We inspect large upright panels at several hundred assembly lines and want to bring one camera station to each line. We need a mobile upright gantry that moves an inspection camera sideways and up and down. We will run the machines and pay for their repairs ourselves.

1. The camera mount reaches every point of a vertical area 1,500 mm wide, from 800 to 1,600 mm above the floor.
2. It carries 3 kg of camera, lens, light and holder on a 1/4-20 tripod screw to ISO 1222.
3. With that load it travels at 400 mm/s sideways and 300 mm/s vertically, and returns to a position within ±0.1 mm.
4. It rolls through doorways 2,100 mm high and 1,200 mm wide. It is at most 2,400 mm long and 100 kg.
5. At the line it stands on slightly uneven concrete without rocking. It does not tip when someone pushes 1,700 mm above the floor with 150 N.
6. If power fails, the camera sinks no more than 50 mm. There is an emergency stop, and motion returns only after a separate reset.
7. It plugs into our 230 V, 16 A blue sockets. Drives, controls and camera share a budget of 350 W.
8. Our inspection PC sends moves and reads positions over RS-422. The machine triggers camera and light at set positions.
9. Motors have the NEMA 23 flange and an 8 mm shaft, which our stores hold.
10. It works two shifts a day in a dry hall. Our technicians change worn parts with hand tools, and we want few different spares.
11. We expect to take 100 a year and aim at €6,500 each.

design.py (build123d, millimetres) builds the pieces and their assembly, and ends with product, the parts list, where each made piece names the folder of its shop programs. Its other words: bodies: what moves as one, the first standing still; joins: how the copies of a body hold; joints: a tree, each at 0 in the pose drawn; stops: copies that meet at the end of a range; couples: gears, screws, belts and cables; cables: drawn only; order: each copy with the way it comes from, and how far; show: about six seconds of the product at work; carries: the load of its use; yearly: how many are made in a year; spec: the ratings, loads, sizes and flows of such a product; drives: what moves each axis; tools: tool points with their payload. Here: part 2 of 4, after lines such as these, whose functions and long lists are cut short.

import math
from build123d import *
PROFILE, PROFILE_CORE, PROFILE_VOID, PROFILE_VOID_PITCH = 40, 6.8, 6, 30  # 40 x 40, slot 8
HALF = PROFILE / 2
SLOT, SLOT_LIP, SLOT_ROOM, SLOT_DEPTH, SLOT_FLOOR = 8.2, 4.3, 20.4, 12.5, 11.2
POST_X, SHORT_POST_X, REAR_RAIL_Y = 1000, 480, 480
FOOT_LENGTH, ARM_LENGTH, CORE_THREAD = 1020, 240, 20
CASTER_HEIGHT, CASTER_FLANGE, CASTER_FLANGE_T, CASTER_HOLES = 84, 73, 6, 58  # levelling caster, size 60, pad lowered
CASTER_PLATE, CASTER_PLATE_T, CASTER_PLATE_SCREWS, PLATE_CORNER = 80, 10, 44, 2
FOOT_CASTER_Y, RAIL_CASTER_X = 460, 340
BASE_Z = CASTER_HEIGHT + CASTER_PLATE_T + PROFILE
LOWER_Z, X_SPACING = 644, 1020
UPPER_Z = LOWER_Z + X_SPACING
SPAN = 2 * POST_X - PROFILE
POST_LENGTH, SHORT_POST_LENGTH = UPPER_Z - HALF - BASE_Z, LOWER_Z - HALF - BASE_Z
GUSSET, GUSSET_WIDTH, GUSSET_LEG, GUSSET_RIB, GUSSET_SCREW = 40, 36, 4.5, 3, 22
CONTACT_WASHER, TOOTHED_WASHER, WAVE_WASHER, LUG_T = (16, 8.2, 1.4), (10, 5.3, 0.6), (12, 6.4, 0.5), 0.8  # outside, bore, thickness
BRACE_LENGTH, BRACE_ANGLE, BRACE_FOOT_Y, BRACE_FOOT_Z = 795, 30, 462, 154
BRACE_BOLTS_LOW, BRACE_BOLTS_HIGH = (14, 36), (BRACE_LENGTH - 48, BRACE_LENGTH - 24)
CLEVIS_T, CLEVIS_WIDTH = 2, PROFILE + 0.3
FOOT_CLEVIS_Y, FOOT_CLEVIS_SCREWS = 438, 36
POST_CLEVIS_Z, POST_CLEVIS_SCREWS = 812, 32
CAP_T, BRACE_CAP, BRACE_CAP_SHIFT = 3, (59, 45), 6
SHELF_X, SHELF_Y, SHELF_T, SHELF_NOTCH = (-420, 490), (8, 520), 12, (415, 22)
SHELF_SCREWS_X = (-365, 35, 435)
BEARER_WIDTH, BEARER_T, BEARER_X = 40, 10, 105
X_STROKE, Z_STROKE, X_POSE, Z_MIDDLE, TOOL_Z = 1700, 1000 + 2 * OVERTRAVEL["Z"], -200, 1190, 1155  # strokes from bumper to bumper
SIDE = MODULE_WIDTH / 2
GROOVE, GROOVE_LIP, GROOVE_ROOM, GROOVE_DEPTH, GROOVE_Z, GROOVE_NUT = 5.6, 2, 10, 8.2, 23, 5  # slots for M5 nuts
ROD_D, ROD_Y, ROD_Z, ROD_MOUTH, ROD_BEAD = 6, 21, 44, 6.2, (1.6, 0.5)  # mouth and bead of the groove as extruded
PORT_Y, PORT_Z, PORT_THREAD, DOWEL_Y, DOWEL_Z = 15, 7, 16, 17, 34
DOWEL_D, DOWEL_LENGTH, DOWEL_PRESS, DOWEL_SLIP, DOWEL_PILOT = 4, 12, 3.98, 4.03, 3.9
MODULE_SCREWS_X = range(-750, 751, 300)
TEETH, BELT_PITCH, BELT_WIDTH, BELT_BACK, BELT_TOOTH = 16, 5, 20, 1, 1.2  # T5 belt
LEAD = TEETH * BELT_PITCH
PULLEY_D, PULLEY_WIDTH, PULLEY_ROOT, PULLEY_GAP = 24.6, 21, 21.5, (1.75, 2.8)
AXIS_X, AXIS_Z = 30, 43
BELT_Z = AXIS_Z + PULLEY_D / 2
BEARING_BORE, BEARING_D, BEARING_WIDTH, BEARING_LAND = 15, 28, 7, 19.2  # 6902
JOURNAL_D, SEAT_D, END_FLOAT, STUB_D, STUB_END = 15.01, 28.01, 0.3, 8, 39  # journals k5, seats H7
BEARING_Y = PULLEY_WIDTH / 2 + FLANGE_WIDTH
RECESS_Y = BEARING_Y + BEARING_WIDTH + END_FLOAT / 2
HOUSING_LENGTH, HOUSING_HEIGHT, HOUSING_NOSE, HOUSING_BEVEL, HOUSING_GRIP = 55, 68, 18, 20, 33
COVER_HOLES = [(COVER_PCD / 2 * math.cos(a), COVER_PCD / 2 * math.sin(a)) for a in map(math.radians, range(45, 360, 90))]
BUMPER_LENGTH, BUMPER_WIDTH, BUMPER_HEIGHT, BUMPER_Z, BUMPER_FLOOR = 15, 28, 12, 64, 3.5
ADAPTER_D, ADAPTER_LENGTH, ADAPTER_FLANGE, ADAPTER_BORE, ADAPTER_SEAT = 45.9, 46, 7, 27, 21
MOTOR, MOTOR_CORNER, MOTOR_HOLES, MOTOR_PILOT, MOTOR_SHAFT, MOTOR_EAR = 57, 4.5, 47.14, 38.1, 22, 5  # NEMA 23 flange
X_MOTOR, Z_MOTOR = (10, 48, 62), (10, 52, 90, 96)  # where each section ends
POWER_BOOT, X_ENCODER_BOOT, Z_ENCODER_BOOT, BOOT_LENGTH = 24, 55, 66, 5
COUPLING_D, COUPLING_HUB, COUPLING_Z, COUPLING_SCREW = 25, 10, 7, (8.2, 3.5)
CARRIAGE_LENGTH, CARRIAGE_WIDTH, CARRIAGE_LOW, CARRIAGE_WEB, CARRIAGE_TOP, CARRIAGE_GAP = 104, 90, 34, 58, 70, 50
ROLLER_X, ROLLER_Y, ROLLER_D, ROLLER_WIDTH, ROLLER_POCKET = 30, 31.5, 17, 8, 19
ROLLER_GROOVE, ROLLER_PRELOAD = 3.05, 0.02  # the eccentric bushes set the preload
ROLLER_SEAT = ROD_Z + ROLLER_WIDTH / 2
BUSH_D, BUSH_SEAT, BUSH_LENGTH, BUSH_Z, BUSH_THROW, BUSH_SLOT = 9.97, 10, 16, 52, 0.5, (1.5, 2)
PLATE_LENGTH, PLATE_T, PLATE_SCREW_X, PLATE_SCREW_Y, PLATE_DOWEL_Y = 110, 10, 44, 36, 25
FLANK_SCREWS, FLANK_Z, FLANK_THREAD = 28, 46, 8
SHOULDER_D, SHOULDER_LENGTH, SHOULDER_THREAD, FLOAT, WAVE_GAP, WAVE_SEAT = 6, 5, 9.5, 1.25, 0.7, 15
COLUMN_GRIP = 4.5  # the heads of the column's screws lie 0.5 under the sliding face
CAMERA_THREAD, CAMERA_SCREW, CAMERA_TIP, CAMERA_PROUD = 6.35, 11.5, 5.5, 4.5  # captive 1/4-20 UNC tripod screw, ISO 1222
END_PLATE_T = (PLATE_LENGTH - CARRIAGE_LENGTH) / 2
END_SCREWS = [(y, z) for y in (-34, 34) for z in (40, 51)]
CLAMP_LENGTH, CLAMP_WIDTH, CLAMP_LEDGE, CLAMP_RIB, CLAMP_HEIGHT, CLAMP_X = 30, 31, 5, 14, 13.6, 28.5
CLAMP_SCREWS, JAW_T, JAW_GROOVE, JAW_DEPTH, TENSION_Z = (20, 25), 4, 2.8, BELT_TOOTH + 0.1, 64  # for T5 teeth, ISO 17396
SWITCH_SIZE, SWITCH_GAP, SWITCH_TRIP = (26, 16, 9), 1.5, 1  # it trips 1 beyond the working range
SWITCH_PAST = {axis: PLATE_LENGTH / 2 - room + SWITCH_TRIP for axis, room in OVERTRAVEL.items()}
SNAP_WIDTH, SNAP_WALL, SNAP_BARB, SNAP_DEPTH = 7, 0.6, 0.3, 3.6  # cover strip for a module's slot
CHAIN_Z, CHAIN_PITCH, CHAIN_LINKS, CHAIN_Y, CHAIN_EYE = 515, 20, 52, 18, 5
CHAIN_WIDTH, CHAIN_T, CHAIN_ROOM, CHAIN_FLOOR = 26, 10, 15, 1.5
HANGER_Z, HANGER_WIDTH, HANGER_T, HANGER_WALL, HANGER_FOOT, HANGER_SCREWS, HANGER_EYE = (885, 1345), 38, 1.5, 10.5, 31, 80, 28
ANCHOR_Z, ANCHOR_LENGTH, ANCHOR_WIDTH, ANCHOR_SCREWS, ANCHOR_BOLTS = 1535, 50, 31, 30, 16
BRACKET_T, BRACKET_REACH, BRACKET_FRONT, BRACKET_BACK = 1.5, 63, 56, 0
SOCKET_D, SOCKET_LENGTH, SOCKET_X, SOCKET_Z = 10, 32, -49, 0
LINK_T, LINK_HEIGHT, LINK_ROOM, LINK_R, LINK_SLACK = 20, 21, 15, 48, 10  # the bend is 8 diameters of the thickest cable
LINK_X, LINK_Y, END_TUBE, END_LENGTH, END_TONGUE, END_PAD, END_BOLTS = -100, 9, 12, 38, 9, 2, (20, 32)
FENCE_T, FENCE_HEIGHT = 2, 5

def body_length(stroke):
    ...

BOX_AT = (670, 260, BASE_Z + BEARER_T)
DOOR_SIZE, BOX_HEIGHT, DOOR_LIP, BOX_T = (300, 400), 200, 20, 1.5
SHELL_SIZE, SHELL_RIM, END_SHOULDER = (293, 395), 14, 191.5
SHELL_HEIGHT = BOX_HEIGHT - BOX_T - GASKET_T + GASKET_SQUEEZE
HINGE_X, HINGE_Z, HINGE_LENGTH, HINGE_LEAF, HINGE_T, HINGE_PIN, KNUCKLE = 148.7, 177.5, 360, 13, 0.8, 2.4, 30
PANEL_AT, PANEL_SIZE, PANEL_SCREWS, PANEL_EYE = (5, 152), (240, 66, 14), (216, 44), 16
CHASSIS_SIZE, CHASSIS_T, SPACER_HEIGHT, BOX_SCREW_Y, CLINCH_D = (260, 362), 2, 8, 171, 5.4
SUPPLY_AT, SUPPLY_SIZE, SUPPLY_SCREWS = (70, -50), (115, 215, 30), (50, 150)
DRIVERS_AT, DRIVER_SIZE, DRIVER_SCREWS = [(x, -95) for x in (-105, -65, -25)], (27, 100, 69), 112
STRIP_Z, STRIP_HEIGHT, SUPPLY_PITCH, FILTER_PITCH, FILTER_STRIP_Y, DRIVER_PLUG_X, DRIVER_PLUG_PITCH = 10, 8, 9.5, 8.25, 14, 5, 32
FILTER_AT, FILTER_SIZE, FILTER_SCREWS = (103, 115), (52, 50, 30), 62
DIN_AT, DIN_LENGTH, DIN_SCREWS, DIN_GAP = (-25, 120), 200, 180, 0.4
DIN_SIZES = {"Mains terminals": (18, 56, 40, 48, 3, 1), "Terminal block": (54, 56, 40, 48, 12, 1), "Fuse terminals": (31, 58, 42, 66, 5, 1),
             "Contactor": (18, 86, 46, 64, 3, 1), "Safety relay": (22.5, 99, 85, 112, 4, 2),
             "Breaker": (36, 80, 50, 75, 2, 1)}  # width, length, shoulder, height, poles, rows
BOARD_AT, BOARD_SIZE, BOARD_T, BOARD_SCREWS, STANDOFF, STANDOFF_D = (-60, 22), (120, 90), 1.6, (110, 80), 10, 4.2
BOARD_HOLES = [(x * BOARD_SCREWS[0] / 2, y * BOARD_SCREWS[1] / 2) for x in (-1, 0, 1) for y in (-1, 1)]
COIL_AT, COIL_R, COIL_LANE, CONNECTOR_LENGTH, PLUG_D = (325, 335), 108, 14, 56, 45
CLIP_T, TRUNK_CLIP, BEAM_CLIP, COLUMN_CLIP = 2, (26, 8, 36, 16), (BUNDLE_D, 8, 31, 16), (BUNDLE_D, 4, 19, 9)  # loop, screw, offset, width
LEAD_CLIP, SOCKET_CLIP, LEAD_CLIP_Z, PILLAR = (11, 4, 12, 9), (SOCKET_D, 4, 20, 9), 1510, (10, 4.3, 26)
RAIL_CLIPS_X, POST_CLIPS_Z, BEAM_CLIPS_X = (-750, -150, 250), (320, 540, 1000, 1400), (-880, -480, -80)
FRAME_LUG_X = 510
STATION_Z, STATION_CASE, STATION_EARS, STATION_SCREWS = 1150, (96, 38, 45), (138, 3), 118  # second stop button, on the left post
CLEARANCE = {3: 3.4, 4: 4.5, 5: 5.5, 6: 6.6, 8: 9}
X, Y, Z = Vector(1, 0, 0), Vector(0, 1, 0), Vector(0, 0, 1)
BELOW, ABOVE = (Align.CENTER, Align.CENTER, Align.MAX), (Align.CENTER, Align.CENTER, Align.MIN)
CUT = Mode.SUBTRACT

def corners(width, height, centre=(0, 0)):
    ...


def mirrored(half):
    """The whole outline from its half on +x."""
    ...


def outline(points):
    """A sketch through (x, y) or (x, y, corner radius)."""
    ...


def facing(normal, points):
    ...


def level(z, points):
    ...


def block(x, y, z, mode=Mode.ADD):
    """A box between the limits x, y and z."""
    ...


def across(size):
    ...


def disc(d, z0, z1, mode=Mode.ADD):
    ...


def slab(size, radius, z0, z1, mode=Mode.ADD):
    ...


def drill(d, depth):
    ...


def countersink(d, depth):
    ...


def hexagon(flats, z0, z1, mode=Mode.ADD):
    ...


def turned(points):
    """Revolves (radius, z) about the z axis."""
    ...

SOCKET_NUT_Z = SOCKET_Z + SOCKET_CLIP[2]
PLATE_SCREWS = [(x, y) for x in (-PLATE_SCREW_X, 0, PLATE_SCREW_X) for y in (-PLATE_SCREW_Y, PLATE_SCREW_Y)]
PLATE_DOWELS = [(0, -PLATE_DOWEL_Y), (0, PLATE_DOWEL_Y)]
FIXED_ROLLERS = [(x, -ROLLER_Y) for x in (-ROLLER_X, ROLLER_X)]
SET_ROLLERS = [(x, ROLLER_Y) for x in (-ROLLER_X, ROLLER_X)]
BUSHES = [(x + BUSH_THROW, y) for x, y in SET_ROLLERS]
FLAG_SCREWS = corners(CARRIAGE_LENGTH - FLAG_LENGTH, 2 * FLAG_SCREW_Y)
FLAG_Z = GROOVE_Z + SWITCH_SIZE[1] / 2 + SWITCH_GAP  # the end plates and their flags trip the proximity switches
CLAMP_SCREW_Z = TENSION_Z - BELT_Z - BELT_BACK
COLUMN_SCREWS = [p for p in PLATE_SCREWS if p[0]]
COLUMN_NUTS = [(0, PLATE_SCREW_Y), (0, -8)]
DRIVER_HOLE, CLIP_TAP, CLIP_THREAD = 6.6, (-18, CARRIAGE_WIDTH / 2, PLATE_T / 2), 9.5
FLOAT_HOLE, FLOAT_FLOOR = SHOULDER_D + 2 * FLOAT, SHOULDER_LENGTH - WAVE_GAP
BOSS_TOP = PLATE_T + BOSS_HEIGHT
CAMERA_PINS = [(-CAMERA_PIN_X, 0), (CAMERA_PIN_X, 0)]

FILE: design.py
def make_controller_board():
    with BuildPart() as board:
        slab(BOARD_SIZE, PLATE_CORNER, 0, BOARD_T)
        with level(0, BOARD_HOLES):
            Hole(1.6)
    return board.part


# ================================================================ bought: fasteners
def shank(d, length):
    lead = min(0.12 * d, 0.6)
    return [(0, -length), (d / 2 - lead, -length), (d / 2, lead - length)]


def make_cap_screw(d, length):
    head, key = {3: (5.5, 2.5), 4: (7, 3), 5: (8.5, 4), 6: (10, 5), 8: (13, 6)}[d]
    with BuildPart() as screw:
        turned([*shank(d, length), (d / 2, 0), (head / 2, 0), (head / 2, 0.9 * d), (head / 2 - 0.1 * d, d), (0, d)])
        hexagon(key, 0.45 * d, d, CUT)
    return screw.part


def make_button_screw(d, length):
    head, key = {3: (5.7, 2), 4: (7.6, 2.5), 5: (9.5, 3), 6: (10.5, 4), 8: (14, 5)}[d]
    with BuildPart() as screw:
        turned([*shank(d, length), (d / 2, 0), (head / 2, 0), (head / 2, 0.3 * d, 0.25 * d), (0.6 * key, 0.55 * d), (0, 0.55 * d)])
        hexagon(key, 0.15 * d, d, CUT)
    return screw.part


def make_countersunk_screw(d, length):
    with BuildPart() as screw:
        turned([*shank(d, length), (d / 2, -0.62 * d), (1.12 * d, 0), (0, 0)])
        hexagon({3: 2, 6: 4, 8: 5}[d], -0.44 * d, 0, CUT)
    return screw.part


def make_set_screw(d, length):
    with BuildPart() as screw:
        turned([*shank(d, length), (d / 2, 0), (0, 0)])
        hexagon(d / 2, -0.78 * d, 0, CUT)
    return screw.part


def make_shoulder_screw():
    """z = 0 is the end of the shoulder."""
    top = SHOULDER_LENGTH + 4.5
    with BuildPart() as screw:
        turned([*shank(5, SHOULDER_THREAD), (2.5, 0), (SHOULDER_D / 2, 0), (SHOULDER_D / 2, SHOULDER_LENGTH), (5, SHOULDER_LENGTH),
                (5, top - 0.5), (4.5, top), (0, top)])
        hexagon(3, top - 2.5, top, CUT)
    return screw.part


def make_camera_screw():
    d, neck = CAMERA_THREAD, [(2.25, CAMERA_TIP - CAMERA_SCREW), (2.25, 0)]
    with BuildPart() as screw:
        turned([*shank(d, CAMERA_SCREW), (d / 2, neck[0][1]), *neck, (0.75 * d, 0), (0.75 * d, 0.9 * d), (0.65 * d, d), (0, d)])
        hexagon(0.75 * d, 0.45 * d, d, CUT)
    return screw.part


def lug_barrel(d):
    """Where the wire ends, at the bottom of a ring lug's barrel."""
    return Vector(d + 5, 0, 2.2)


def ring_lug(d):
    crimp = lug_barrel(d)
    with BuildPart() as lug:
        disc(d + 5, 0, LUG_T)
        block((0, crimp.X + 1), across(3), (0, LUG_T))
        with facing(X, [crimp]):
            disc(2 * crimp.Z, -1, 7)
            disc(3, 0, 7, CUT)
        Hole(d / 2 + 0.15)
    return lug.part


def hex_nut(d, flats, height):
    with BuildPart() as nut:
        hexagon(flats, 0, height)
        Hole(d / 2)
    return nut.part


def make_lock_nut():
    with BuildPart() as nut:
        hexagon(10, 0, 5.2)
        with level(5.2, [(0, 0)]):
            Cone(4.7, 4, 1.8, align=ABOVE)
        Hole(3)
    return nut.part


def make_clinch_nut():
    with BuildPart() as nut:
        disc(7.9, 0, 2)
        disc(CLINCH_D, -0.9, 0)
        Hole(2)
    return nut.part


def p_clip(d, screw, offset, width):
    """The tab lies on z = 0 with its hole at the origin; the loop's axis runs along y."""
    with BuildPart() as clip:
        block((-screw, offset), across(width), (0, CLIP_T))
        with facing(Y, [(offset, 0, d / 2 + CLIP_T)]):
            disc(d + 2 * CLIP_T, *across(width))
            Hole(d / 2)
        with level(CLIP_T, [(0, 0)]):
            drill(CLEARANCE[screw], CLIP_T)
    return clip.part


def spring_ball(x, base, floor):
    """The ball of a slot nut, from its base to the floor of the slot"""
    with level(base, [(x, 0)]):
        Cone(0.6, 1.8, base - floor, align=BELOW)


def make_frame_nut():
    """z = 0 is the face of the profile. The sprung ball keeps the nut where it is put; ribs on its shoulders cut through the anodising."""
    with BuildPart() as nut:
        section = [(3.9, -0.8), (3.9, -SLOT_LIP), (8, -SLOT_LIP), (8, -8), (5.5, -10.5)]
        extrude(Plane.YZ * outline(mirrored(section)), 9, both=True)
        spring_ball(6.5, -10.5, -SLOT_DEPTH)
        Hole(4)
    return nut.part


def module_nut(d):
    with BuildPart() as nut:
        block(across(14), across(GROOVE_ROOM - 0.4), (-GROOVE_LIP - GROOVE_NUT, -GROOVE_LIP))
        spring_ball(4.8, -GROOVE_LIP - GROOVE_NUT, -GROOVE_DEPTH)
        Hole(d / 2)
    return nut.part


def make_dowel():
    with BuildPart() as dowel:
        disc(DOWEL_D, 0, DOWEL_LENGTH)
        chamfer(dowel.edges().filter_by(GeomType.CIRCLE), 0.4)
    return dowel.part


def sleeve(outside, inside, length):
    with BuildPart() as ring:
        disc(outside, 0, length)
        Hole(inside / 2)
    return ring.part


def make_earth_stud():
    with BuildPart() as stud:
        turned([(0, 0), (2.5, 0), (2.5, 15.4), (1.9, 16), (0, 16)])
    return stud.part


def gland(d, flats, length, bore):
    with BuildPart() as part:
        disc(d, -8, 5.5)
        hexagon(flats, 0, 3.5)
        turned([(0, 5.5), (0.56 * flats, 5.5), (0.56 * flats, length - 5, 4), (0.4 * flats, length), (0, length)])
        Hole(bore / 2)
    return part.part


# ================================================================ bought: drive parts
def make_bearing_inner():
    return sleeve(BEARING_LAND, BEARING_BORE, BEARING_WIDTH)


def make_bearing_outer():
    return sleeve(BEARING_D, BEARING_LAND + 0.1, BEARING_WIDTH)


def make_roller_inner():
    return sleeve(9, 5, ROLLER_WIDTH)


def make_roller_outer():
    with BuildPart() as roller:
        disc(ROLLER_D, 0.5, ROLLER_WIDTH - 0.5)
        with level(ROLLER_WIDTH / 2, [(0, 0)]):
            Torus(ROLLER_Y - ROD_Y + ROLLER_GROOVE - ROD_D / 2 + ROLLER_PRELOAD, ROLLER_GROOVE, mode=CUT)
        Hole(4.53)
    return roller.part


def belt(stroke):
    """The corded back of the belt."""
    centres = body_length(stroke) + 2 * AXIS_X
    with BuildPart() as band:
        with BuildSketch(Plane.XZ):
            SlotCenterToCenter(centres, PULLEY_D + 2 * BELT_BACK)
            SlotCenterToCenter(centres, PULLEY_D, mode=CUT)
        extrude(amount=BELT_WIDTH / 2, both=True)
    return band.part


def motor_section(z0, z1, boot=None, bore=STUB_D + 0.1):
    """A length of the motor's case, relieved at the corners for the flange screws."""
    slab((MOTOR - 0.6, MOTOR - 0.6), MOTOR_CORNER, z0, z1)
    for x, y in corners(MOTOR, MOTOR):
        extrude(Plane.XY.offset(z0) * outline([(*p, 4.5) for p in corners(20, 20, (x, y))]), z1 - z0, mode=CUT)
    disc(bore, z0, z1, CUT)
    if boot:
        with facing(X, [(MOTOR / 2 - 1, 0, boot)]):
            disc(9, 0, BOOT_LENGTH + 1)


def make_motor_flange():
    with BuildPart() as bell:
        motor_section(MOTOR_EAR, X_MOTOR[0])
        slab((MOTOR, MOTOR), MOTOR_CORNER, 0, MOTOR_EAR)
        disc(MOTOR_PILOT, -1.6, 0)
        Hole(STUB_D / 2 + 0.03)
        with level(0, corners(MOTOR_HOLES, MOTOR_HOLES)):
            Hole(2.5)
    return bell.part


def stator(ends):
    with BuildPart() as part:
        motor_section(ends[0], ends[1], POWER_BOOT, 30.4)
    return part.part


def rotor(ends):
    with BuildPart() as part:
        disc(STUB_D, -MOTOR_SHAFT, ends[-1] - 8)
        disc(30, ends[0] + 0.2, ends[1] - 0.2)
        block(across(STUB_D), (STUB_D / 2 - 0.5, STUB_D), (-MOTOR_SHAFT, 15 - MOTOR_SHAFT), CUT)
    return part.part


def motor_end(z0, z1, boot=None):
    with BuildPart() as bell:
        motor_section(z0, z1, boot)
        disc(STUB_D + 2, z1 - 5, z1)
        chamfer(bell.faces().sort_by(Axis.Z)[-1].outer_wire().edges(), 1)
    return bell.part


def make_motor_brake():
    with BuildPart() as brake:
        motor_section(Z_MOTOR[1], Z_MOTOR[2], Z_ENCODER_BOOT)
    return brake.part


def coupling_jaws(z0, z1, first, mode=Mode.ADD):
    with BuildSketch(Plane.XY.offset(z0)) as jaws:
        with PolarLocations(0, 2, first):
            Polygon((6, -2.5), (COUPLING_D, -10.4), (COUPLING_D, 10.4), (6, 2.5), align=None)
        Circle(COUPLING_D / 2 + (mode == CUT), mode=Mode.INTERSECT)
    extrude(jaws.sketch, z1 - z0, mode=mode)


def make_coupling_hub():
    x, seat = COUPLING_SCREW
    with BuildPart() as hub:
        disc(COUPLING_D, 0, COUPLING_HUB)
        coupling_jaws(COUPLING_HUB, 2 * COUPLING_HUB - 1, 90)
        Hole(STUB_D / 2)
        block((0, COUPLING_D), across(1), (0, COUPLING_HUB), CUT)
        with facing(Y, [(x, seat, COUPLING_HUB / 2)]):
            disc(6, 0, COUPLING_D, CUT)
            drill(CLEARANCE[3], seat)
            drill(3, COUPLING_D)
    return hub.part


def make_coupling_spider():
    with BuildPart() as spider:
        disc(COUPLING_D - 0.4, 0, COUPLING_HUB)
        for first in (0, 90):
            coupling_jaws(0, COUPLING_HUB, first, CUT)
        Hole(4.5)
    return spider.part


def make_proximity_switch():
    length, width, height = SWITCH_SIZE
    with BuildPart() as switch:
        slab((length, width), 1.5, 0, height)
        block(across(length - 6), across(GROOVE - 0.2), (-1.2, 0))
        Hole(CLEARANCE[3] / 2)
    return switch.part


def make_slot_cover():
    """z = 0 is the flank of the body; the two legs snap behind the lips of its slot."""
    leg = GROOVE / 2 - 0.05
    with BuildPart() as strip:
        section = [(leg - SNAP_WALL, 0), (leg - SNAP_WALL, -SNAP_DEPTH), (leg - 0.15, -SNAP_DEPTH), (GROOVE / 2 + SNAP_BARB, -GROOVE_LIP),
                   (leg, -GROOVE_LIP), (leg, 0), (SNAP_WIDTH / 2, 0), (SNAP_WIDTH / 2, SNAP_WALL)]
        extrude(Plane.YZ * outline(mirrored(section)), X_STROKE / 2, both=True)
    return strip.part


CHAIN_BOLTS = [(ANCHOR_Z + dz - CHAIN_Z, 0) for dz in across(ANCHOR_BOLTS)]


def make_cable_chain():
    """It hangs from the upper end link, whose floor has two bolt holes; the lower end link is free."""
    length = CHAIN_LINKS * CHAIN_PITCH
    flank = CHAIN_WIDTH / 2
    edge = [(link * CHAIN_PITCH + dx, flank - dy) for link in range(1, CHAIN_LINKS) for dx, dy in ((-1.5, 0), (0, 1.5), (1.5, 0))]
    edge = [(0, flank), *edge, (length, flank)]
    with BuildPart() as chain:
        with BuildSketch():
            Polygon(*edge, *((x, -y) for x, y in reversed(edge)), align=None)
            with Locations((length / 2, 0)), GridLocations(CHAIN_PITCH, 0, CHAIN_LINKS - 4, 1):
                Rectangle(CHAIN_PITCH / 2, CHAIN_ROOM, mode=CUT)
        extrude(amount=CHAIN_T)
        block((0, length), across(CHAIN_ROOM), (CHAIN_FLOOR, CHAIN_T - CHAIN_FLOOR), CUT)
        block((length - 2 * CHAIN_PITCH, length), across(CHAIN_ROOM), (0, CHAIN_FLOOR), CUT)
        with level(CHAIN_T, CHAIN_BOLTS):
            drill(CLEARANCE[3], CHAIN_FLOOR)
        with facing(Y, [(CHAIN_PITCH / 2, 0, CHAIN_T / 2)]):
            Hole(CHAIN_EYE / 2)
    return chain.part


def make_chain_bend():
    """The links of the X chain that are in its bend, about the z axis."""
    with BuildPart() as links:
        with BuildSketch(Plane.YZ), Locations((LINK_R, 0)):
            Rectangle(LINK_T, LINK_HEIGHT)
            Rectangle(LINK_ROOM, LINK_ROOM, mode=CUT)
        revolve(axis=Axis.Z, revolution_arc=180)
        with PolarLocations(LINK_R, 7, 102, 156, endpoint=True):
            Box(2 * LINK_T, CHAIN_PITCH / 2, LINK_ROOM, mode=CUT)
    return links.part


def make_chain_end():
    """The chain leaves toward -x; the cables are tied to the tongue."""
    back = -LINK_T / 2 - END_PAD
    with BuildPart() as end:
        block((0, END_TUBE), across(LINK_T), across(LINK_HEIGHT))
        block((0, END_LENGTH), (back, -LINK_ROOM / 2), across(END_TONGUE))
        block((0, END_TUBE), across(LINK_ROOM), across(LINK_ROOM), CUT)
        with facing(Y, [(x, -LINK_ROOM / 2, 0) for x in END_BOLTS]):
            countersink(3, LINK_T / 2)
    return end.part


def make_chain_guide():
    """Fills the top slot of the upper beam; its fence keeps the moving strand of the X chain from the belt. z = 0 is the top of the beam."""
    neck, lip = SLOT / 2 - 0.1, -SLOT_LIP - 0.1
    with BuildPart() as guide:
        foot = mirrored([(1.5, -SLOT_DEPTH), (1.5, lip - 1.5), (neck + 2, lip - 1.5), (neck + 2, lip), (neck, lip), (neck, 0)])
        extrude(Plane.YZ * outline(foot), POST_X + HALF, both=True)
        block(across(SPAN + 2 * PROFILE), (-neck, FENCE_T - neck), (0, FENCE_HEIGHT))
    return guide.part


def make_camera_socket():
    with BuildPart() as socket:
        turned([(0, 0), (SOCKET_D / 2 - 1, 0), (SOCKET_D / 2, 1), (SOCKET_D / 2, SOCKET_LENGTH), (0, SOCKET_LENGTH)])
        disc(SOCKET_D - 2, SOCKET_LENGTH - 6, SOCKET_LENGTH, CUT)
        disc(SOCKET_D - 5, SOCKET_LENGTH - 6, SOCKET_LENGTH - 1)
    return socket.part


# ================================================================ bought: levelling caster, wheel toward +x
CASTER_PAD_X, CASTER_AXLE = -10, (38, 27)


def make_caster_flange():
    with BuildPart() as flange:
        slab((CASTER_FLANGE, CASTER_FLANGE), 6, CASTER_HEIGHT - CASTER_FLANGE_T, CASTER_HEIGHT)
        disc(56, CASTER_HEIGHT - 10, CASTER_HEIGHT - CASTER_FLANGE_T)
        with level(0, corners(CASTER_HOLES, CASTER_HOLES)):
            Hole(3.5)
    return flange.part


def make_caster_frame():
    x, z = CASTER_AXLE
    top = CASTER_HEIGHT - 16
    with BuildPart() as frame:
        with level(0, [(CASTER_PAD_X, 0)]):
            disc(68, 16, 38)
            disc(62, 38, top)
        fillet(frame.edges().filter_by(GeomType.CIRCLE).filter_by(lambda e: e.center().Z != 38), 3)
        disc(62, top - 4, top + 6)
        fork = outline([(4, 18), (x + 14, z - 11, 10), (x + 9, z + 14, 20), (30, top, 12), (4, top)])
        extrude(Plane.XZ * fork, 19, both=True)
        with facing(Y, [(x, 0, z)]):
            disc(54, -13, 13, CUT)
            disc(14, 19, 20.5)
            disc(14, -20.5, -19)
            disc(8, -19, 19)
        with level(0, [(CASTER_PAD_X, 0)]):
            disc(49, 0, 60, CUT)
            with PolarLocations(24, 3, 100, 160, endpoint=True):
                block(across(24), across(30), (40, 60), CUT)
    return frame.part


def make_caster_wheel():
    x, z = CASTER_AXLE
    with BuildPart() as wheel:
        with facing(Y, [(x, 0, z)]):
            disc(50, -12, 12)
        fillet(wheel.edges().filter_by(GeomType.CIRCLE), 4)
        with facing(Y, [(x, 0, z)]):
            Hole(4.03)
    return wheel.part


def make_caster_pad():
    with BuildPart() as pad:
        with level(0, [(CASTER_PAD_X, 0)]):
            disc(48, 0, 14)
        fillet(pad.edges().sort_by(Axis.Z)[0], 2)
        with level(0, [(CASTER_PAD_X, 0)]):
            disc(44, 14, 44)
            disc(12, 44, 60)
    return pad.part


def make_caster_thumbwheel():
    with BuildPart() as wheel:
        with level(0, [(CASTER_PAD_X, 0)]):
            disc(48, 51, 60)
            with PolarLocations(26, 10):
                disc(8, 51, 60, CUT)
            disc(12, 51, 60, CUT)
    return wheel.part


# ================================================================ bought: box fittings and switchgear
def hinge_leaf(back, first):
    """The pin lies on the y axis; the leaf stands between x = back and back + HINGE_T, hidden behind the door's lip."""
    radius = HINGE_PIN / 2 + HINGE_T
    knuckles = [(k + 0.5) * KNUCKLE - HINGE_LENGTH / 2 for k in range(first, HINGE_LENGTH // KNUCKLE, 2)]
    with BuildPart() as leaf:
        block((back, back + HINGE_T), across(HINGE_LENGTH), (radius + 0.3, HINGE_LEAF))
        for y in knuckles:
            block((back, back + HINGE_T), (y - KNUCKLE / 2 + 0.1, y + KNUCKLE / 2 - 0.1), (0, radius + 1))
        with facing(Y, [(0, y, 0) for y in knuckles]):
            disc(2 * radius, *across(KNUCKLE - 0.2))
        with facing(Y, [(0, 0, 0)]):
            Hole(HINGE_PIN / 2 + 0.03)
    return leaf.part


def make_box_leaf():
    return hinge_leaf(SHELL_SIZE[0] / 2 - HINGE_X, 0)


def make_door_leaf():
    return hinge_leaf(DOOR_SIZE[0] / 2 - BOX_T - HINGE_T - HINGE_X, 1)


def make_hinge_pin():
    with BuildPart() as pin:
        with facing(Y, [(0, 0, 0)]):
            disc(HINGE_PIN, *across(HINGE_LENGTH))
    return pin.part


LOCK_DEPTH = 16


def make_lock_barrel():
    with BuildPart() as barrel:
        slab((28, 76), 6, 0, 4)
        chamfer(barrel.edges().group_by(Axis.Z)[-1], 1)
        with BuildSketch():
            Circle(11)
            Rectangle(20, 20, mode=Mode.INTERSECT)
        extrude(amount=-LOCK_DEPTH)
        Hole(6.03)
    return barrel.part


def make_lock_knob():
    with BuildPart() as knob:
        disc(12, -LOCK_DEPTH - 0.1, 4.05)
        block(across(8), across(8), (-LOCK_DEPTH - 3.1, -LOCK_DEPTH))
        disc(24, 4.05, 8)
        extrude(Plane.YZ * outline(mirrored([(30, 8), (30, 13, 2), (8, 19.5, 6)])), 3.5, both=True)
        disc(14, 8, 20)
        block(across(1.6), across(7), (10, 20), CUT)  # keyway of the lock's cylinder
        with facing(-Z, [(0, 0, -LOCK_DEPTH - 3.1)]):
            drill(5, 10)
    return knob.part


def make_lock_tongue():
    low, catch = -LOCK_DEPTH - 3.1, SHELL_HEIGHT - BOX_T - BOX_HEIGHT
    with BuildPart() as tongue:
        section = [(10, low), (10, low + 3), (-17, low + 3), (-28, catch), (-42, catch), (-42, catch - 3), (-29, catch - 3), (-18, low)]
        extrude(Plane.XZ * outline(section), 9, both=True)
        ramps = outline(mirrored([(9, low), (9, catch - 2.6), (2, catch)]))  # 20 degrees: they draw the door down
        extrude(Plane.YZ * ramps, 50, both=True, mode=Mode.INTERSECT)
        Box(8.05, 8.05, 60, mode=CUT)
    return tongue.part


def make_push_button():
    with BuildPart() as button:
        turned([(0, -42), (10, -42), (10, -14), (11, -14), (11, 0), (15, 0), (15, 7, 1.5), (11.5, 7), (11.5, 5.5), (0, 5.5)])
    return button.part


def make_stop_button():
    with BuildPart() as button:
        turned([(0, -48), (10, -48), (10, -14), (11, -14), (11, 0), (14, 0), (14, 6), (9, 6), (9, 12), (16, 12), (16, 20, 5), (0, 21)])
    return button.part

def make_stop_station():
    """z = 0 is the face of the post, and x runs up it."""
    with BuildPart() as station:
        slab((STATION_EARS[0], PROFILE), PLATE_CORNER, 0, STATION_EARS[1])
        slab(STATION_CASE[:2], 4, 0, STATION_CASE[2])
        disc(22.06, STATION_CASE[2] - 10, STATION_CASE[2] - 4, CUT)  # the button's collar sits behind the front wall
        disc(18.06, STATION_CASE[2] - 4, STATION_CASE[2], CUT)
        with GridLocations(STATION_SCREWS, 0, 2, 1):
            Hole(CLEARANCE[8] / 2)
    return station.part


def make_station_button():
    z = STATION_CASE[2]
    with BuildPart() as button:
        turned([(0, z - 10), (11, z - 10), (11, z - 4), (9, z - 4), (9, z + 6), (16, z + 6), (16, z + 14, 5), (0, z + 15)])
    return button.part


def make_operator_panel():
    width, depth, height = PANEL_SIZE
    with BuildPart() as panel:
        slab((width, depth), 5, 0, height)
        chamfer(panel.edges().group_by(Axis.Z)[-1], 2)
        block((-105, 10), across(depth - 20), (height - 1, height), CUT)
        with level(height - 1, [(x, y) for x in range(30, 110, 22) for y in (-12, 12)]):
            Box(16, 16, 2, align=ABOVE)
        disc(PANEL_EYE - 2, -10, 0)
        with facing(-Z, [(x, y, 0) for x, y in corners(*PANEL_SCREWS)]):
            drill(4, 8)
    return panel.part


def make_power_supply():
    width, length, height = SUPPLY_SIZE
    with BuildPart() as supply:
        block(across(width), across(length), (0, height))
        block(across(width - 4), (length / 2 - 16, length / 2), (STRIP_Z, height), CUT)
        with level(height, [(20, -55)]):
            drill(56, 2)
            disc(22, -2, 0)
        with facing(-Z, [(x, y, 0) for x, y in corners(*SUPPLY_SCREWS)]):
            drill(4, 6)
    return supply.part


def terminal_strip(count, pitch):
    """Screw terminals between barriers."""
    with BuildPart() as strip:
        block(across(count * pitch + 1), across(14), (0, STRIP_HEIGHT + 3))
        with level(STRIP_HEIGHT - 2, [(0, 0)]), GridLocations(pitch, 0, count, 1):
            Box(pitch - 1, 14, 5, align=ABOVE, mode=CUT)
            Cylinder(3.5, 2, align=ABOVE)
    return strip.part


def terminal_cover(count, pitch):
    """Shuts a strip from above, and leaves each wire a gap of 3.8 at the side: IP2X"""
    with BuildPart() as cover:
        block(across(count * pitch + 1), across(15.8), (STRIP_HEIGHT + 1.8, STRIP_HEIGHT + 4))
        block(across(count * pitch + 1), across(14), (0, STRIP_HEIGHT + 3), CUT)
    return cover.part


def make_driver_plugs():
    with BuildPart() as plugs:
        block(across(10), across(3 * DRIVER_PLUG_PITCH - 4), (0, 2))
        with GridLocations(0, DRIVER_PLUG_PITCH, 1, 3):
            Box(10, DRIVER_PLUG_PITCH - 4, 10, align=ABOVE)
    return plugs.part


def make_stepper_driver():
    width, length, height = DRIVER_SIZE
    with BuildPart() as driver:
        block(across(width), across(DRIVER_SCREWS + 12), (0, 3))
        block(across(width), across(length), (0, height))
        with level(3, [(-width / 2, y) for y in range(-40, 41, 10)]):
            Box(10, 5, height, align=ABOVE, mode=CUT)
        with level(0, [(0, y) for y in across(DRIVER_SCREWS)]):
            Hole(CLEARANCE[4] / 2)
    return driver.part


def make_mains_filter():
    width, length, height = FILTER_SIZE
    with BuildPart() as case:
        slab((width, length), 4, 0, height)
        slab((16, FILTER_SCREWS + 12), 4, 0, 1.5)
        with level(0, [(0, y) for y in across(FILTER_SCREWS)]):
            Hole(CLEARANCE[4] / 2)
    return case.part


def make_din_rail():
    """Top-hat rail, EN 60715, 35 x 7.5."""
    with BuildPart() as rail:
        section = [(13.5, 0), (13.5, 6.5), (17.5, 6.5), (17.5, 7.5), (12.5, 7.5), (12.5, 1)]
        extrude(Plane.YZ * outline(mirrored(section)), DIN_LENGTH / 2, both=True)
        with GridLocations(DIN_SCREWS, 0, 2, 1):
            Hole(CLEARANCE[4] / 2)
    return rail.part


def din_terminal(piece, pole, side):
    """(x, y) of a terminal; poles count along the inner row, then the outer. side: -1 front, 1 rear."""
    width, length, _, _, poles, rows = DIN_SIZES[piece]
    return (pole % poles - (poles - 1) / 2) * width / poles, side * length / 4 * (1 + (pole // poles + 0.5) / rows)


def din_device(piece):
    """A stepped case that clips on the top-hat rail, with sunk, finger-safe screw terminals on each shoulder."""
    width, length, shoulder, height, poles, rows = DIN_SIZES[piece]
    with BuildPart() as device:
        foot = [(17.6, 7.5), (17.6, 6.5), (17, 6.5), (18, 4)]
        section = [*foot, (length / 2, 4), (length / 2, shoulder), (length / 4, shoulder), (length / 4, height)]
        extrude(Plane.YZ * outline(mirrored(section)), width / 2, both=True)
        with level(shoulder, [din_terminal(piece, pole, side) for pole in range(poles * rows) for side in (-1, 1)]):
            drill(3.6, 3)
    return device.part


def make_mains_plug():
    with BuildPart() as plug:
        turned([(0, 0), (9, 0), (12, 22), (17, 26), (21.5, 36), (21.5, 112), (19, 112), (19, 80), (0, 80)])
        hexagon(PLUG_D, 36, 76)
    return plug.part


def make_cable_connector():
    with BuildPart() as connector:
        half = [(3, CONNECTOR_LENGTH / 2), (6, CONNECTOR_LENGTH / 2), (8, 16), (8, 7), (10, 7)]
        turned([*half, *((r, -z) for r, z in reversed(half))])
    return connector.part


# ================================================================ layout and order of assembly
PLACES, BODIES, JOINS, JOINTS, COUPLES, STOPS = {}, {"frame": []}, [], [], [], []


def frame_at(origin, z_dir=Z, x_dir=None):
    return Plane(origin=origin, x_dir=x_dir, z_dir=z_dir).location


def listed(vector):
    return [round(v, 4) + 0 for v in vector]


def way(at, direction=Z):
    """A direction of the frame 'at', in the product's axes."""
    return (at * Pos(direction)).position - at.position


def place(piece, at, body="frame"):
    PLACES.setdefault(piece, []).append(at)
    name = f"{piece}-{len(PLACES[piece])}"
    BODIES.setdefault(body, []).append(name)
    return name


class Steps(list):
    """The steps that build the product, or one group of it."""

    def put(self, copies, direction=None, travel=40):
        step = {"put": [copies] if isinstance(copies, str) else copies}
        self.append(step if direction is None else {**step, "from": listed(direction), "travel": travel})
        return copies

    def fit(self, piece, places, body="frame", travel=40):
        """Places copies that each come in along their own z axis."""
        names, by_way = [place(piece, at, body) for at in places], {}
        for name, at in zip(names, places):
            by_way.setdefault(tuple(listed(way(at))), []).append(name)
        for direction, copies in by_way.items():
            self.put(copies, direction, travel)
        return names

    def screw(self, kind, d, length, places, body="frame", spare=5):
        return self.fit(f"{kind} screw M{d}x{length}", places, body, length + spare)

    def group(self, name, steps, direction=None, travel=60):
        self.append({"group": name, "steps": steps})
        self.put("@" + name, direction, travel)


class Member:
    """A frame profile, with the slot nuts that are slid into it before it goes in."""

    def __init__(self, piece, start, axis, length, x_dir=None):
        self.axis, self.nuts, self.steps = axis, [], Steps()
        self.name = self.steps.put(place(piece, frame_at(start, axis, x_dir)))
        self.steps.put(self.nuts, axis, length + 20)

    def nut(self, point, normal, grip):
        """Adds a slot nut, and gives the place of its screw."""
        self.nuts.append(place("Slot nut M8", frame_at(point, normal, self.axis)))
        return frame_at(point + normal * grip, normal)

    def erect(self, direction=None, travel=60):
        ORDER.group(self.name.lower().replace("-", " "), self.steps, direction, travel)
        return self


ORDER = Steps()


def gusset(corner, first, along_first, second, along_second):
    corner = Vector(corner)
    ORDER.fit("Gusset", [frame_at(corner, along_first + along_second, along_first - along_second)], travel=30)
    seats = [first.nut(corner + along_first * GUSSET_SCREW, along_second, GUSSET_LEG),
             second.nut(corner + along_second * GUSSET_SCREW, along_first, GUSSET_LEG)]
    # On the bare seat, the toothed washer spreads 15 kN to 100 MPa, locks the screw and carries the earth across the joint
    ORDER.fit("Contact washer M8", seats, travel=GUSSET)
    ORDER.screw("Cap", 8, 16, [seat * Pos(0, 0, CONTACT_WASHER[2]) for seat in seats], spare=GUSSET)


def caster(member, x, y, swivel):
    plate = frame_at((x, y, CASTER_HEIGHT), Z, member.axis)
    member.steps.put(place("Caster plate", plate), -Z)
    under = Vector(x, y, BASE_Z - PROFILE)
    member.steps.screw("Countersunk", 8, 20, [member.nut(under + member.axis * s, -Z, CASTER_PLATE_T) for s in across(CASTER_PLATE_SCREWS)])
    parts = [place(f"Caster {part}", Location((x, y, 0), swivel)) for part in ("frame", "wheel", "pad", "thumbwheel")]
    member.steps.put([place("Caster flange", Pos(x, y, 0)), *parts], -Z)
    holes = corners(CASTER_HOLES, CASTER_HOLES)
    for p in holes:
        member.steps.put(place("Lock nut M6", plate * frame_at((*p, -CASTER_FLANGE_T), -Z)), way(plate, Vector(p).normalized()), 20)
    member.steps.screw("Countersunk", 6, 25, [plate * Pos(*p, CASTER_PLATE_T) for p in holes])


def brace(foot, post, x, side):
    """side is -1 in front of the post and 1 behind it."""
    out, lean = Y * side, math.radians(BRACE_ANGLE)
    for piece, member, point, normal, along, screws in (
            ("Foot clevis", foot, Vector(x, side * FOOT_CLEVIS_Y, BASE_Z), Z, -out, FOOT_CLEVIS_SCREWS),
            ("Post clevis", post, Vector(x, side * HALF, POST_CLEVIS_Z), out, Z, POST_CLEVIS_SCREWS)):
        ORDER.fit(piece, [frame_at(point, normal, along)])
        ORDER.screw("Cap", 8, 12, [member.nut(point + along * s, normal, CLEVIS_T) for s in across(screws)])
    at = frame_at((x, side * BRACE_FOOT_Y, BRACE_FOOT_Z), Z * math.cos(lean) - out * math.sin(lean), -Z * math.sin(lean) - out * math.cos(lean))
    steps = Steps()
    name = steps.put(place("Brace", at))
    JOINS.append([*steps.fit("Brace cap", [at * Pos(0, 0, BRACE_LENGTH)], travel=12), name, "press"])
    ORDER.group(name.lower().replace("-", " "), steps, -way(at, X), 90)
    bolts, cheek = [(at * Pos(0, 0, s)).position for s in BRACE_BOLTS_LOW + BRACE_BOLTS_HIGH], X * (CLEVIS_WIDTH / 2 + CLEVIS_T)
    ORDER.screw("Button", 6, 55, [frame_at(p + cheek, X) for p in bolts])
    ORDER.fit("Lock nut M6", [frame_at(p - cheek, -X) for p in bolts], travel=15)


def end_cap(piece, point, normal):
    at = frame_at(point, normal, Z)
    ORDER.fit(piece, [at], travel=10)
    ORDER.screw("Button", 8, 20, [at * Pos(0, 0, CAP_T)])


def clip(piece, member, point, normal, toward, turned_over=False):
    """A P-clip on a slot; turned over, its loop hangs beside the profile."""
    point = Vector(point)
    ORDER.put(place(piece, frame_at(point + normal * CLIP_T, -normal, toward) if turned_over else frame_at(point, normal, toward)), normal)
    ORDER.screw("Button", 8, 12, [member.nut(point, normal, CLIP_T)])


def build_frame():
    inner, rail_z = POST_X - HALF, BASE_Z - HALF
    feet = {s: Member("Foot", (s * POST_X, -FOOT_LENGTH / 2, rail_z), Y, FOOT_LENGTH, X) for s in (-1, 1)}
    front, rear = (Member("Base rail", (-inner, y, rail_z), X, SPAN, Z) for y in (0, REAR_RAIL_Y))
    for s, swivels in ((-1, (30, 215, 120)), (1, (225, 110, 110))):
        for y, swivel in zip((-FOOT_CASTER_Y, 0, FOOT_CASTER_Y), swivels):
            caster(feet[s], s * POST_X, y, swivel)
    for x, swivel in ((-RAIL_CASTER_X, 215), (RAIL_CASTER_X, -20)):
        caster(front, x, 0, swivel)
    feet[-1].erect()
    for member in (front, rear, feet[1]):
        member.erect(X)
    posts, short_posts = {}, {}
    for s in (-1, 1):
        for rail, y in ((front, 0), (rear, REAR_RAIL_Y)):
            gusset((s * inner, y - HALF, rail_z), rail, -X * s, feet[s], -Y)
        posts[s] = Member("Post", (s * POST_X, 0, BASE_Z), Z, POST_LENGTH, X).erect(Z)
        short_posts[s] = Member("Short post", (s * SHORT_POST_X, 0, BASE_Z), Z, SHORT_POST_LENGTH, X).erect(Z)
        gusset((s * inner, 0, BASE_Z), front, -X * s, posts[s], Z)
        for side in (-1, 1):
            gusset((s * POST_X, side * HALF, BASE_Z), feet[s], Y * side, posts[s], Z)
            gusset((s * SHORT_POST_X + side * HALF, 0, BASE_Z), front, X * side, short_posts[s], Z)
    lower = Member("Lower beam", (-inner, 0, LOWER_Z), X, SPAN, -Z).erect(-Y)
    upper = Member("Upper beam", (-POST_X - HALF, 0, UPPER_Z), X, SPAN + 2 * PROFILE, -Z).erect(Z)
    for s in (-1, 1):
        for beam, z in ((lower, LOWER_Z), (upper, UPPER_Z)):
            gusset((s * inner, 0, z - HALF), beam, -X * s, posts[s], -Z)
        for side in (-1, 1):
            gusset((s * SHORT_POST_X + side * HALF, 0, LOWER_Z - HALF), lower, X * side, short_posts[s], -Z)
            brace(feet[s], posts[s], s * POST_X, side)
        root = Vector(s * POST_X, -HALF, UPPER_Z - GUSSET_SCREW - HALF)
        arm = Member("Arm", root, -Y, ARM_LENGTH, X).erect(-Y)
        gusset(root - Z * HALF, arm, -Y, posts[s], -Z)
        gusset(root + Z * HALF, arm, -Y, upper, Z)
        end_cap("Arm cap", root - Y * ARM_LENGTH, -Y)
        end_cap("Beam cap", (s * (POST_X + HALF), 0, UPPER_Z), X * s)
    for x in RAIL_CLIPS_X:
        clip("Trunk clip", front, (x, 0, BASE_Z - PROFILE), -Z, Y, True)
    for z in POST_CLIPS_Z:
        clip("Trunk clip", posts[-1], (-POST_X, HALF, z), Y, -X)
    seat = Vector(-POST_X, HALF, STATION_Z)
    station, button = ORDER.put([place(piece, frame_at(seat, Y, Z)) for piece in ("Stop station", "Station button")], Y)
    JOINS.append([button, station, "snap"])
    ORDER.screw("Button", 8, 12, [posts[-1].nut(seat + Z * s, Y, STATION_EARS[1]) for s in across(STATION_SCREWS)])
    ORDER.fit("Shelf", [Pos(0, 0, BASE_Z)], travel=60)
    ORDER.screw("Countersunk", 8, 22, [rear.nut(Vector(x, REAR_RAIL_Y, BASE_Z), Z, SHELF_T) for x in SHELF_SCREWS_X])
    for x in (BOX_AT[0] - BEARER_X, BOX_AT[0] + BEARER_X):
        ORDER.fit("Bearer", [Pos(x, 0, BASE_Z)])
        ORDER.screw("Countersunk", 8, 20, [rail.nut(Vector(x, y, BASE_Z), Z, BEARER_T) for rail, y in ((front, 0), (rear, REAR_RAIL_Y))])
    seat = rear.nut(Vector(FRAME_LUG_X, REAR_RAIL_Y, BASE_Z), Z, 0).position
    ORDER.fit("Contact washer M8", [Pos(seat)])
    ORDER.fit("Ring lug M8", [frame_at(seat + Z * CONTACT_WASHER[2], Z, -Y)])
    ORDER.screw("Cap", 8, 12, [Pos(seat + Z * (CONTACT_WASHER[2] + LUG_T))])
    return upper


class Module:
    """One belt module on the body 'fixed'; its carriage belongs to the body 'moving'. The motor is at its -x end."""

    def __init__(self, name, axis, stroke, at, pose, fixed, moving, motor_side, switch_side, dowels):
        self.name, self.axis, self.at, self.fixed, self.moving = name, axis, at, fixed, moving
        self.stroke, self.half, self.carriage_at = stroke, body_length(stroke) / 2, at * Pos(pose, 0, 0)
        self.along, self.front, self.steps, self.nuts = way(at, X), way(at), Steps(), []
        self.sense = self.along.dot(X if axis == "X" else Z)
        self.body = body = self.steps.put(place(f"{axis} body", at, fixed))
        self.shafts = [self.steps.put(place(f"{axis} shaft", at * frame_at((0, side * ROD_Y, ROD_Z), X), fixed), way(at, Y * side), 15) for side in (-1, 1)]
        JOINS.extend([shaft, body, "crimp"] for shaft in self.shafts)  # each is laid in its open groove, whose lips are then rolled onto it
        self.steps.put(self.nuts, self.along, 2 * self.half + 10)
        self.carriage(pose, dowels, switch_side)
        self.pulleys = [self.end(end, motor_side) for end in (-1, 1)]
        self.belt()
        self.motor(motor_side)
        self.switches = [self.switch(end, switch_side) for end in (-1, 1)]

    def nut(self, d, point, normal):
        self.nuts.append(place(f"Module nut M{d}", self.at * frame_at(point, normal, X), self.fixed))

    def carriage(self, pose, dowels, switch_side):
        at, body, steps = self.carriage_at, self.moving, Steps()
        carriage = steps.put(place("Carriage", at, body))
        for dowel in steps.fit("Dowel 4x12", [at * Pos(*p, CARRIAGE_TOP - DOWEL_LENGTH / 2) for p in dowels], body, 15):
            JOINS.append([dowel, carriage, "press"])
        steps.fit("Eccentric bush", [at * Pos(*p, BUSH_Z) for p in BUSHES], body, 25)
        for k, (x, y) in enumerate(FIXED_ROLLERS + SET_ROLLERS, 1):
            seat, rolls = at * frame_at((x, y, ROLLER_SEAT), -Z), f"{self.name} roller {k}"
            _, ring = steps.put([place("Roller inner ring", seat, body), place("Roller outer ring", seat, rolls)], -self.front, 20)
            JOINTS.append({"name": rolls, "type": "hinge", "on": body, "moves": rolls, "at": listed((at * Pos(x, y, ROD_Z)).position), "axis": listed(self.front)})
            COUPLES.append({"follows": rolls, "drive": self.axis, "between": [ring, self.shafts[y > 0]], "friction": True})
            steps.screw("Cap", 5, 20, [seat * Pos(0, 0, ROLLER_WIDTH)], body)
        flags = [at * Location((x, y, FLAG_Z), 90 - 90 * switch_side) for x, y in FLAG_SCREWS if y * switch_side > 0]
        steps.put([place("Switch flag", flag, body) for flag in flags], -self.front, 10)
        steps.screw("Button", 3, 8, [flag * Rot(180, 0, 0) for flag in flags], body)
        self.steps.group(f"{self.name} carriage", steps, self.along, self.half - pose + CARRIAGE_LENGTH)
        self.jaws = self.steps.fit("Belt jaw", [at * Pos(x, 0, BELT_Z) for x in (-CLAMP_X, CLAMP_X)], body, 25)

    def end(self, end, motor_side):
        """A housing with its pulley, bearings, covers and bumper."""
        kind, fixed, steps = "Drive" if end < 0 else "Return", self.fixed, self.steps
        at = self.at * Location((end * self.half, 0, 0), 90 + 90 * end)
        spins, aside = f"{self.name} {kind.lower()} pulley", Steps()
        case = aside.put(place(f"{kind} housing", at, fixed))
        for dowel in aside.fit("Dowel 4x12", [at * frame_at((-DOWEL_LENGTH / 2, y, DOWEL_Z), X) for y in (-DOWEL_Y, DOWEL_Y)], fixed, 15):
            JOINS.append([dowel, case, "press"])
        bumper = at * frame_at((0, 0, BUMPER_Z), X, Z)
        STOPS.append({"joint": self.axis, "at": self.sense * (end * self.stroke / 2 - (self.carriage_at.position - self.at.position).dot(self.along)),
                      "between": [f"End plate-{len(PLACES['Carriage']) * 2 - (end < 0)}", *aside.fit("Bumper", [bumper], fixed, 10)]})
        aside.screw("Cap", 3, 10, [bumper * Pos(0, 0, BUMPER_FLOOR)], fixed)
        steps.group(f"{self.name} {kind.lower()} housing", aside, self.along * end)
        steps.screw("Cap", 5, 45, [at * frame_at((-HOUSING_GRIP, y, PORT_Z), -X) for y in (-PORT_Y, PORT_Y)], fixed)
        centre = self.at * frame_at((end * (self.half + AXIS_X), 0, AXIS_Z), Y * motor_side, X)
        sides, aside = [centre, centre * Rot(180, 0, 0)], Steps()
        shaft = aside.put(place(f"{kind} shaft", centre, spins))
        wheel, = aside.fit("Toothed pulley", [centre], spins, 55)
        JOINS.append([wheel, shaft, "press"])
        aside.fit("Pulley flange", [side * Pos(0, 0, PULLEY_WIDTH / 2) for side in sides], spins)
        for side in sides:
            inner, outer = place("Bearing inner ring", side * Pos(0, 0, BEARING_Y), spins), place("Bearing outer ring", side * Pos(0, 0, BEARING_Y), fixed)
            aside.put([inner, outer], way(side))
            JOINS.append([inner, shaft, "press"])
        steps.group(spins, aside, way(centre), 70)
        for side in sides[end < 0:]:
            steps.fit("Bearing cover" if end < 0 else "Return cover", [side * Pos(0, 0, RECESS_Y)], fixed, 15)
            steps.screw("Countersunk", 3, 10, [side * Pos(*p, SIDE) for p in COVER_HOLES], fixed)
        JOINTS.append({"name": spins, "type": "hinge", "on": fixed, "moves": spins, "at": listed(centre.position), "axis": listed(way(self.at, Y))})
        return spins, wheel, shaft, centre

    def belt(self):
        body, steps = self.moving, self.steps
        band = place(f"{self.axis} belt", self.at * Pos(0, 0, AXIS_Z), self.fixed)
        steps.append({"put": [band], "in_place": "threaded"})
        (drive, drive_wheel, *_), (idler, idler_wheel, *_) = self.pulleys
        COUPLES.extend([{"follows": drive, "drive": self.axis, "ratio": self.sense * 360 / LEAD, "between": [drive_wheel, self.jaws[0]], "belt": band},
                        {"follows": idler, "drive": drive, "between": [idler_wheel, drive_wheel], "belt": band}])
        for turn in (180, 0):
            at = self.carriage_at * Rot(0, 0, turn)
            clamp, plate = at * Pos(CLAMP_X, 0, BELT_Z + BELT_BACK), at * frame_at((CARRIAGE_LENGTH / 2, 0, 0), X, Y)
            steps.fit("Belt clamp", [clamp], body, 20)
            steps.screw("Cap", 3, 10, [clamp * Pos(*p, CLAMP_LEDGE) for p in corners(*CLAMP_SCREWS)], body)
            steps.screw("Cap", 4, 40, [clamp * frame_at((CLAMP_LENGTH / 2, 0, CLAMP_SCREW_Z), X)], body)
            steps.put(place("End plate", plate, body), self.front, 45)
            steps.screw("Button", 3, 10, [plate * Pos(*p, END_PLATE_T) for p in END_SCREWS], body)

    def motor(self, side):
        (spins, _, shaft, centre), fixed, steps = self.pulleys[0], self.fixed, self.steps
        adapter = centre * Pos(0, 0, SIDE) * Rot(0, 0, 90 - 90 * side)
        steps.fit("Motor adapter", [adapter], fixed)
        steps.screw("Cap", 3, 30, [adapter * Pos(*p, ADAPTER_SEAT) for p in COVER_HOLES], fixed)
        hubs = [adapter * Pos(0, 0, COUPLING_Z), adapter * Pos(0, 0, COUPLING_Z + 3 * COUPLING_HUB) * Rot(0, 0, 90) * Rot(180, 0, 0)]
        aside, names = Steps(), [place("Coupling hub", at, spins) for at in hubs]
        aside.put([*names, place("Coupling spider", hubs[0] * Pos(0, 0, COUPLING_HUB), spins)])
        aside.screw("Cap", 3, 10, [at * frame_at((*COUPLING_SCREW, COUPLING_HUB / 2), Y) for at in hubs], spins)
        # Its clamp screws go in loose, and are tightened through the adapter's window once the motor is on
        steps.group(f"{self.name} coupling", aside, way(adapter), 50)
        self.motor_at = at = centre * Pos(0, 0, SIDE + ADAPTER_LENGTH) * Rot(0, 0, 90 if self.axis == "X" else 0)
        case = [place(f"{self.axis} motor {part}", at, fixed) for part in ("stator", "flange", "encoder", "brake")[:3 + (self.axis == "Z")]]
        self.stator, self.rotor = case[0], place(f"{self.axis} motor rotor", at, spins)
        steps.put([*case, self.rotor], way(at))
        steps.screw("Cap", 4, 12, [at * Pos(*p, MOTOR_EAR) for p in corners(MOTOR_HOLES, MOTOR_HOLES)], fixed)
        JOINS.extend([[names[0], shaft, "clamp"], [names[1], self.rotor, "clamp"]])

    def switch(self, end, side):
        point = (end * (self.stroke / 2 + SWITCH_PAST[self.axis]), side * SIDE, GROOVE_Z)
        at = self.at * frame_at(point, Y * side, X)
        self.nut(3, point, Y * side)
        self.steps.fit("Proximity switch", [at], self.fixed, 10)
        self.steps.screw("Cap", 3, 16, [at * Pos(0, 0, SWITCH_SIZE[2])], self.fixed)
        return at


def x_module(name, z, switch_side, dowel):
    module = Module(name, "X", X_STROKE, frame_at((0, -HALF, z), -Y, X), X_POSE, "frame", "column", 1, switch_side, [dowel])
    for x in MODULE_SCREWS_X:
        module.nut(5, (x, 0, 0), -Z)
    if switch_side < 0:  # the slot opens downward, and a cover strip keeps the switches' lead in it
        JOINS.append([*module.steps.fit("Slot cover", [module.at * frame_at((0, -SIDE, GROOVE_Z), -Y, X)], travel=10), module.body, "snap"])
    ORDER.group(f"{name} module", module.steps, -Y, 120)
    ORDER.screw("Cap", 5, 35, [frame_at((x, HALF - SLOT_DEPTH, z), Y) for x in MODULE_SCREWS_X])
    return module


COLUMN_Y = -HALF - CARRIAGE_TOP - PLATE_T
X_RANGE, Z_RANGE = [end - X_POSE for end in across(X_STROKE)], [Z_MIDDLE + end - TOOL_Z for end in across(Z_STROKE)]


def z_module(carriers):
    module = Module("Z", "Z", Z_STROKE, frame_at((X_POSE, COLUMN_Y, Z_MIDDLE), -Y, -Z), Z_MIDDLE - TOOL_Z, "column", "tool", -1, -1, PLATE_DOWELS)
    plates = [carrier.carriage_at * Pos(0, 0, CARRIAGE_TOP) for carrier in carriers]
    for plate in plates:
        module.steps.put(place("Column plate", plate, "column"), Y)
        module.steps.screw("Cap", 5, 12, [plate * frame_at((*p, PLATE_T - COLUMN_GRIP), -Z) for p in COLUMN_NUTS], "column")
        for _, y in COLUMN_NUTS:
            module.nut(5, (Z_MIDDLE - plate.position.Z - y, 0, 0), -Z)
    ORDER.group("Z module", module.steps, -Y, 120)
    floats = [plate * Pos(*p, 0) for plate in plates for p in COLUMN_SCREWS]
    ORDER.fit("Wave washer M6", [at * Pos(0, 0, FLOAT_FLOOR) for at in floats], "column", 15)
    ORDER.fit("Shoulder screw", floats, "column", 25)
    module.clip_at = plates[-1] * frame_at(CLIP_TAP, Y, -X)
    ORDER.fit("Column clip", [module.clip_at], "column")
    ORDER.screw("Button", 4, 10, [module.clip_at * Pos(0, 0, CLIP_T)], "column")
    tool = module.carriage_at * Pos(0, 0, CARRIAGE_TOP)
    aside = Steps()
    aside.put(place("Tool plate", tool, "tool"))
    aside.fit("Camera screw", [tool * frame_at((0, 0, BOSS_TOP - CAMERA_SCREW), -Z)], "tool", 25)
    aside.screw("Set", 5, 10, [tool * Pos(*CAMERA_PINS[0], BOSS_TOP)], "tool")
    ORDER.group("tool plate", aside, -Y, 40)
    ORDER.screw("Cap", 5, 16, [tool * Pos(*p, PLATE_T / 2) for p in PLATE_SCREWS], "tool")
    column_fittings(module)
    return module


def column_fittings(module):
    """The chain that hangs on the left of the column, and what carries the camera's lead to the tool."""
    for piece, z, screws in (*(("Chain bracket", z, HANGER_SCREWS) for z in HANGER_Z), ("Chain anchor", ANCHOR_Z, ANCHOR_SCREWS)):
        bracket = module.at * Pos(Z_MIDDLE - z, -SIDE, 0)
        ORDER.put(place(piece, bracket, "column"), -X)
        ORDER.screw("Button", 5, 8, [bracket * frame_at((x, -HANGER_T, GROOVE_Z), -Y) for x in across(screws)], "column")
        for x in across(screws):
            module.nut(5, (Z_MIDDLE - z + x, -SIDE, GROOVE_Z), -Y)
    chain = frame_at((X_POSE - SIDE - CHAIN_Y, COLUMN_Y - HANGER_WALL + CHAIN_T, CHAIN_Z), -Y, Z)
    ORDER.put(place("Cable chain", chain, "column"), -Z, 1200)
    ORDER.screw("Button", 3, 8, [chain * Pos(*p, CHAIN_T + HANGER_T) for p in CHAIN_BOLTS], "column")
    ORDER.fit("Nut M3", [chain * frame_at((*p, CHAIN_T - CHAIN_FLOOR), -Z) for p in CHAIN_BOLTS], "column", 15)
    module.nut(4, (Z_MIDDLE - LEAD_CLIP_Z, 0, 0), -Z)
    pillar = frame_at((X_POSE, COLUMN_Y, LEAD_CLIP_Z), Y, -X)
    module.lead_clip_at = pillar * Pos(0, 0, PILLAR[2])
    ORDER.fit("Clip pillar", [pillar], "column")
    ORDER.fit("Lead clip", [module.lead_clip_at], "column")
    ORDER.screw("Cap", 4, 35, [module.lead_clip_at * Pos(0, 0, CLIP_T)], "column")
    at, aside = module.carriage_at, Steps()
    bracket = aside.put(place("Tool bracket", at, "tool"))
    JOINS.append([*aside.fit("Clinch nut", [at * frame_at((SOCKET_X, -BRACKET_REACH, SOCKET_NUT_Z), Y)], "tool", 5), bracket, "press"])
    seat = at * frame_at((SOCKET_X, -BRACKET_REACH - BRACKET_T, SOCKET_NUT_Z), -Y, -Z)
    holder, = aside.fit("Socket clip", [seat], "tool")
    module.socket_at = Pos((seat * Pos(SOCKET_CLIP[2], 0, CLIP_T + SOCKET_D / 2)).position - Z * (SOCKET_CLIP[3] / 2 - 2))
    JOINS.append([*aside.fit("Camera socket", [module.socket_at], "tool", 15), holder, "clamp"])
    aside.screw("Button", 4, 6, [seat * Pos(0, 0, CLIP_T)], "tool")
    ORDER.group("tool bracket", aside, -X, 40)
    ORDER.screw("Button", 4, 8, [at * frame_at((x, -CARRIAGE_WIDTH / 2 - BRACKET_T, FLANK_Z), -Y) for x in across(FLANK_SCREWS)], "tool")


def chain_end(steps, at, sheet, body):
    """An end bracket of the X chain, bolted through a sheet that lies against its pad."""
    steps.put(place("X chain end", at, body), way(at, Y), 20)
    steps.screw("Countersunk", 3, 10, [at * frame_at((x, -LINK_ROOM / 2, 0), Y) for x in END_BOLTS], body)
    steps.fit("Nut M3", [at * frame_at((x, -LINK_T / 2 - END_PAD - sheet, 0), -Y) for x in END_BOLTS], body, 10)
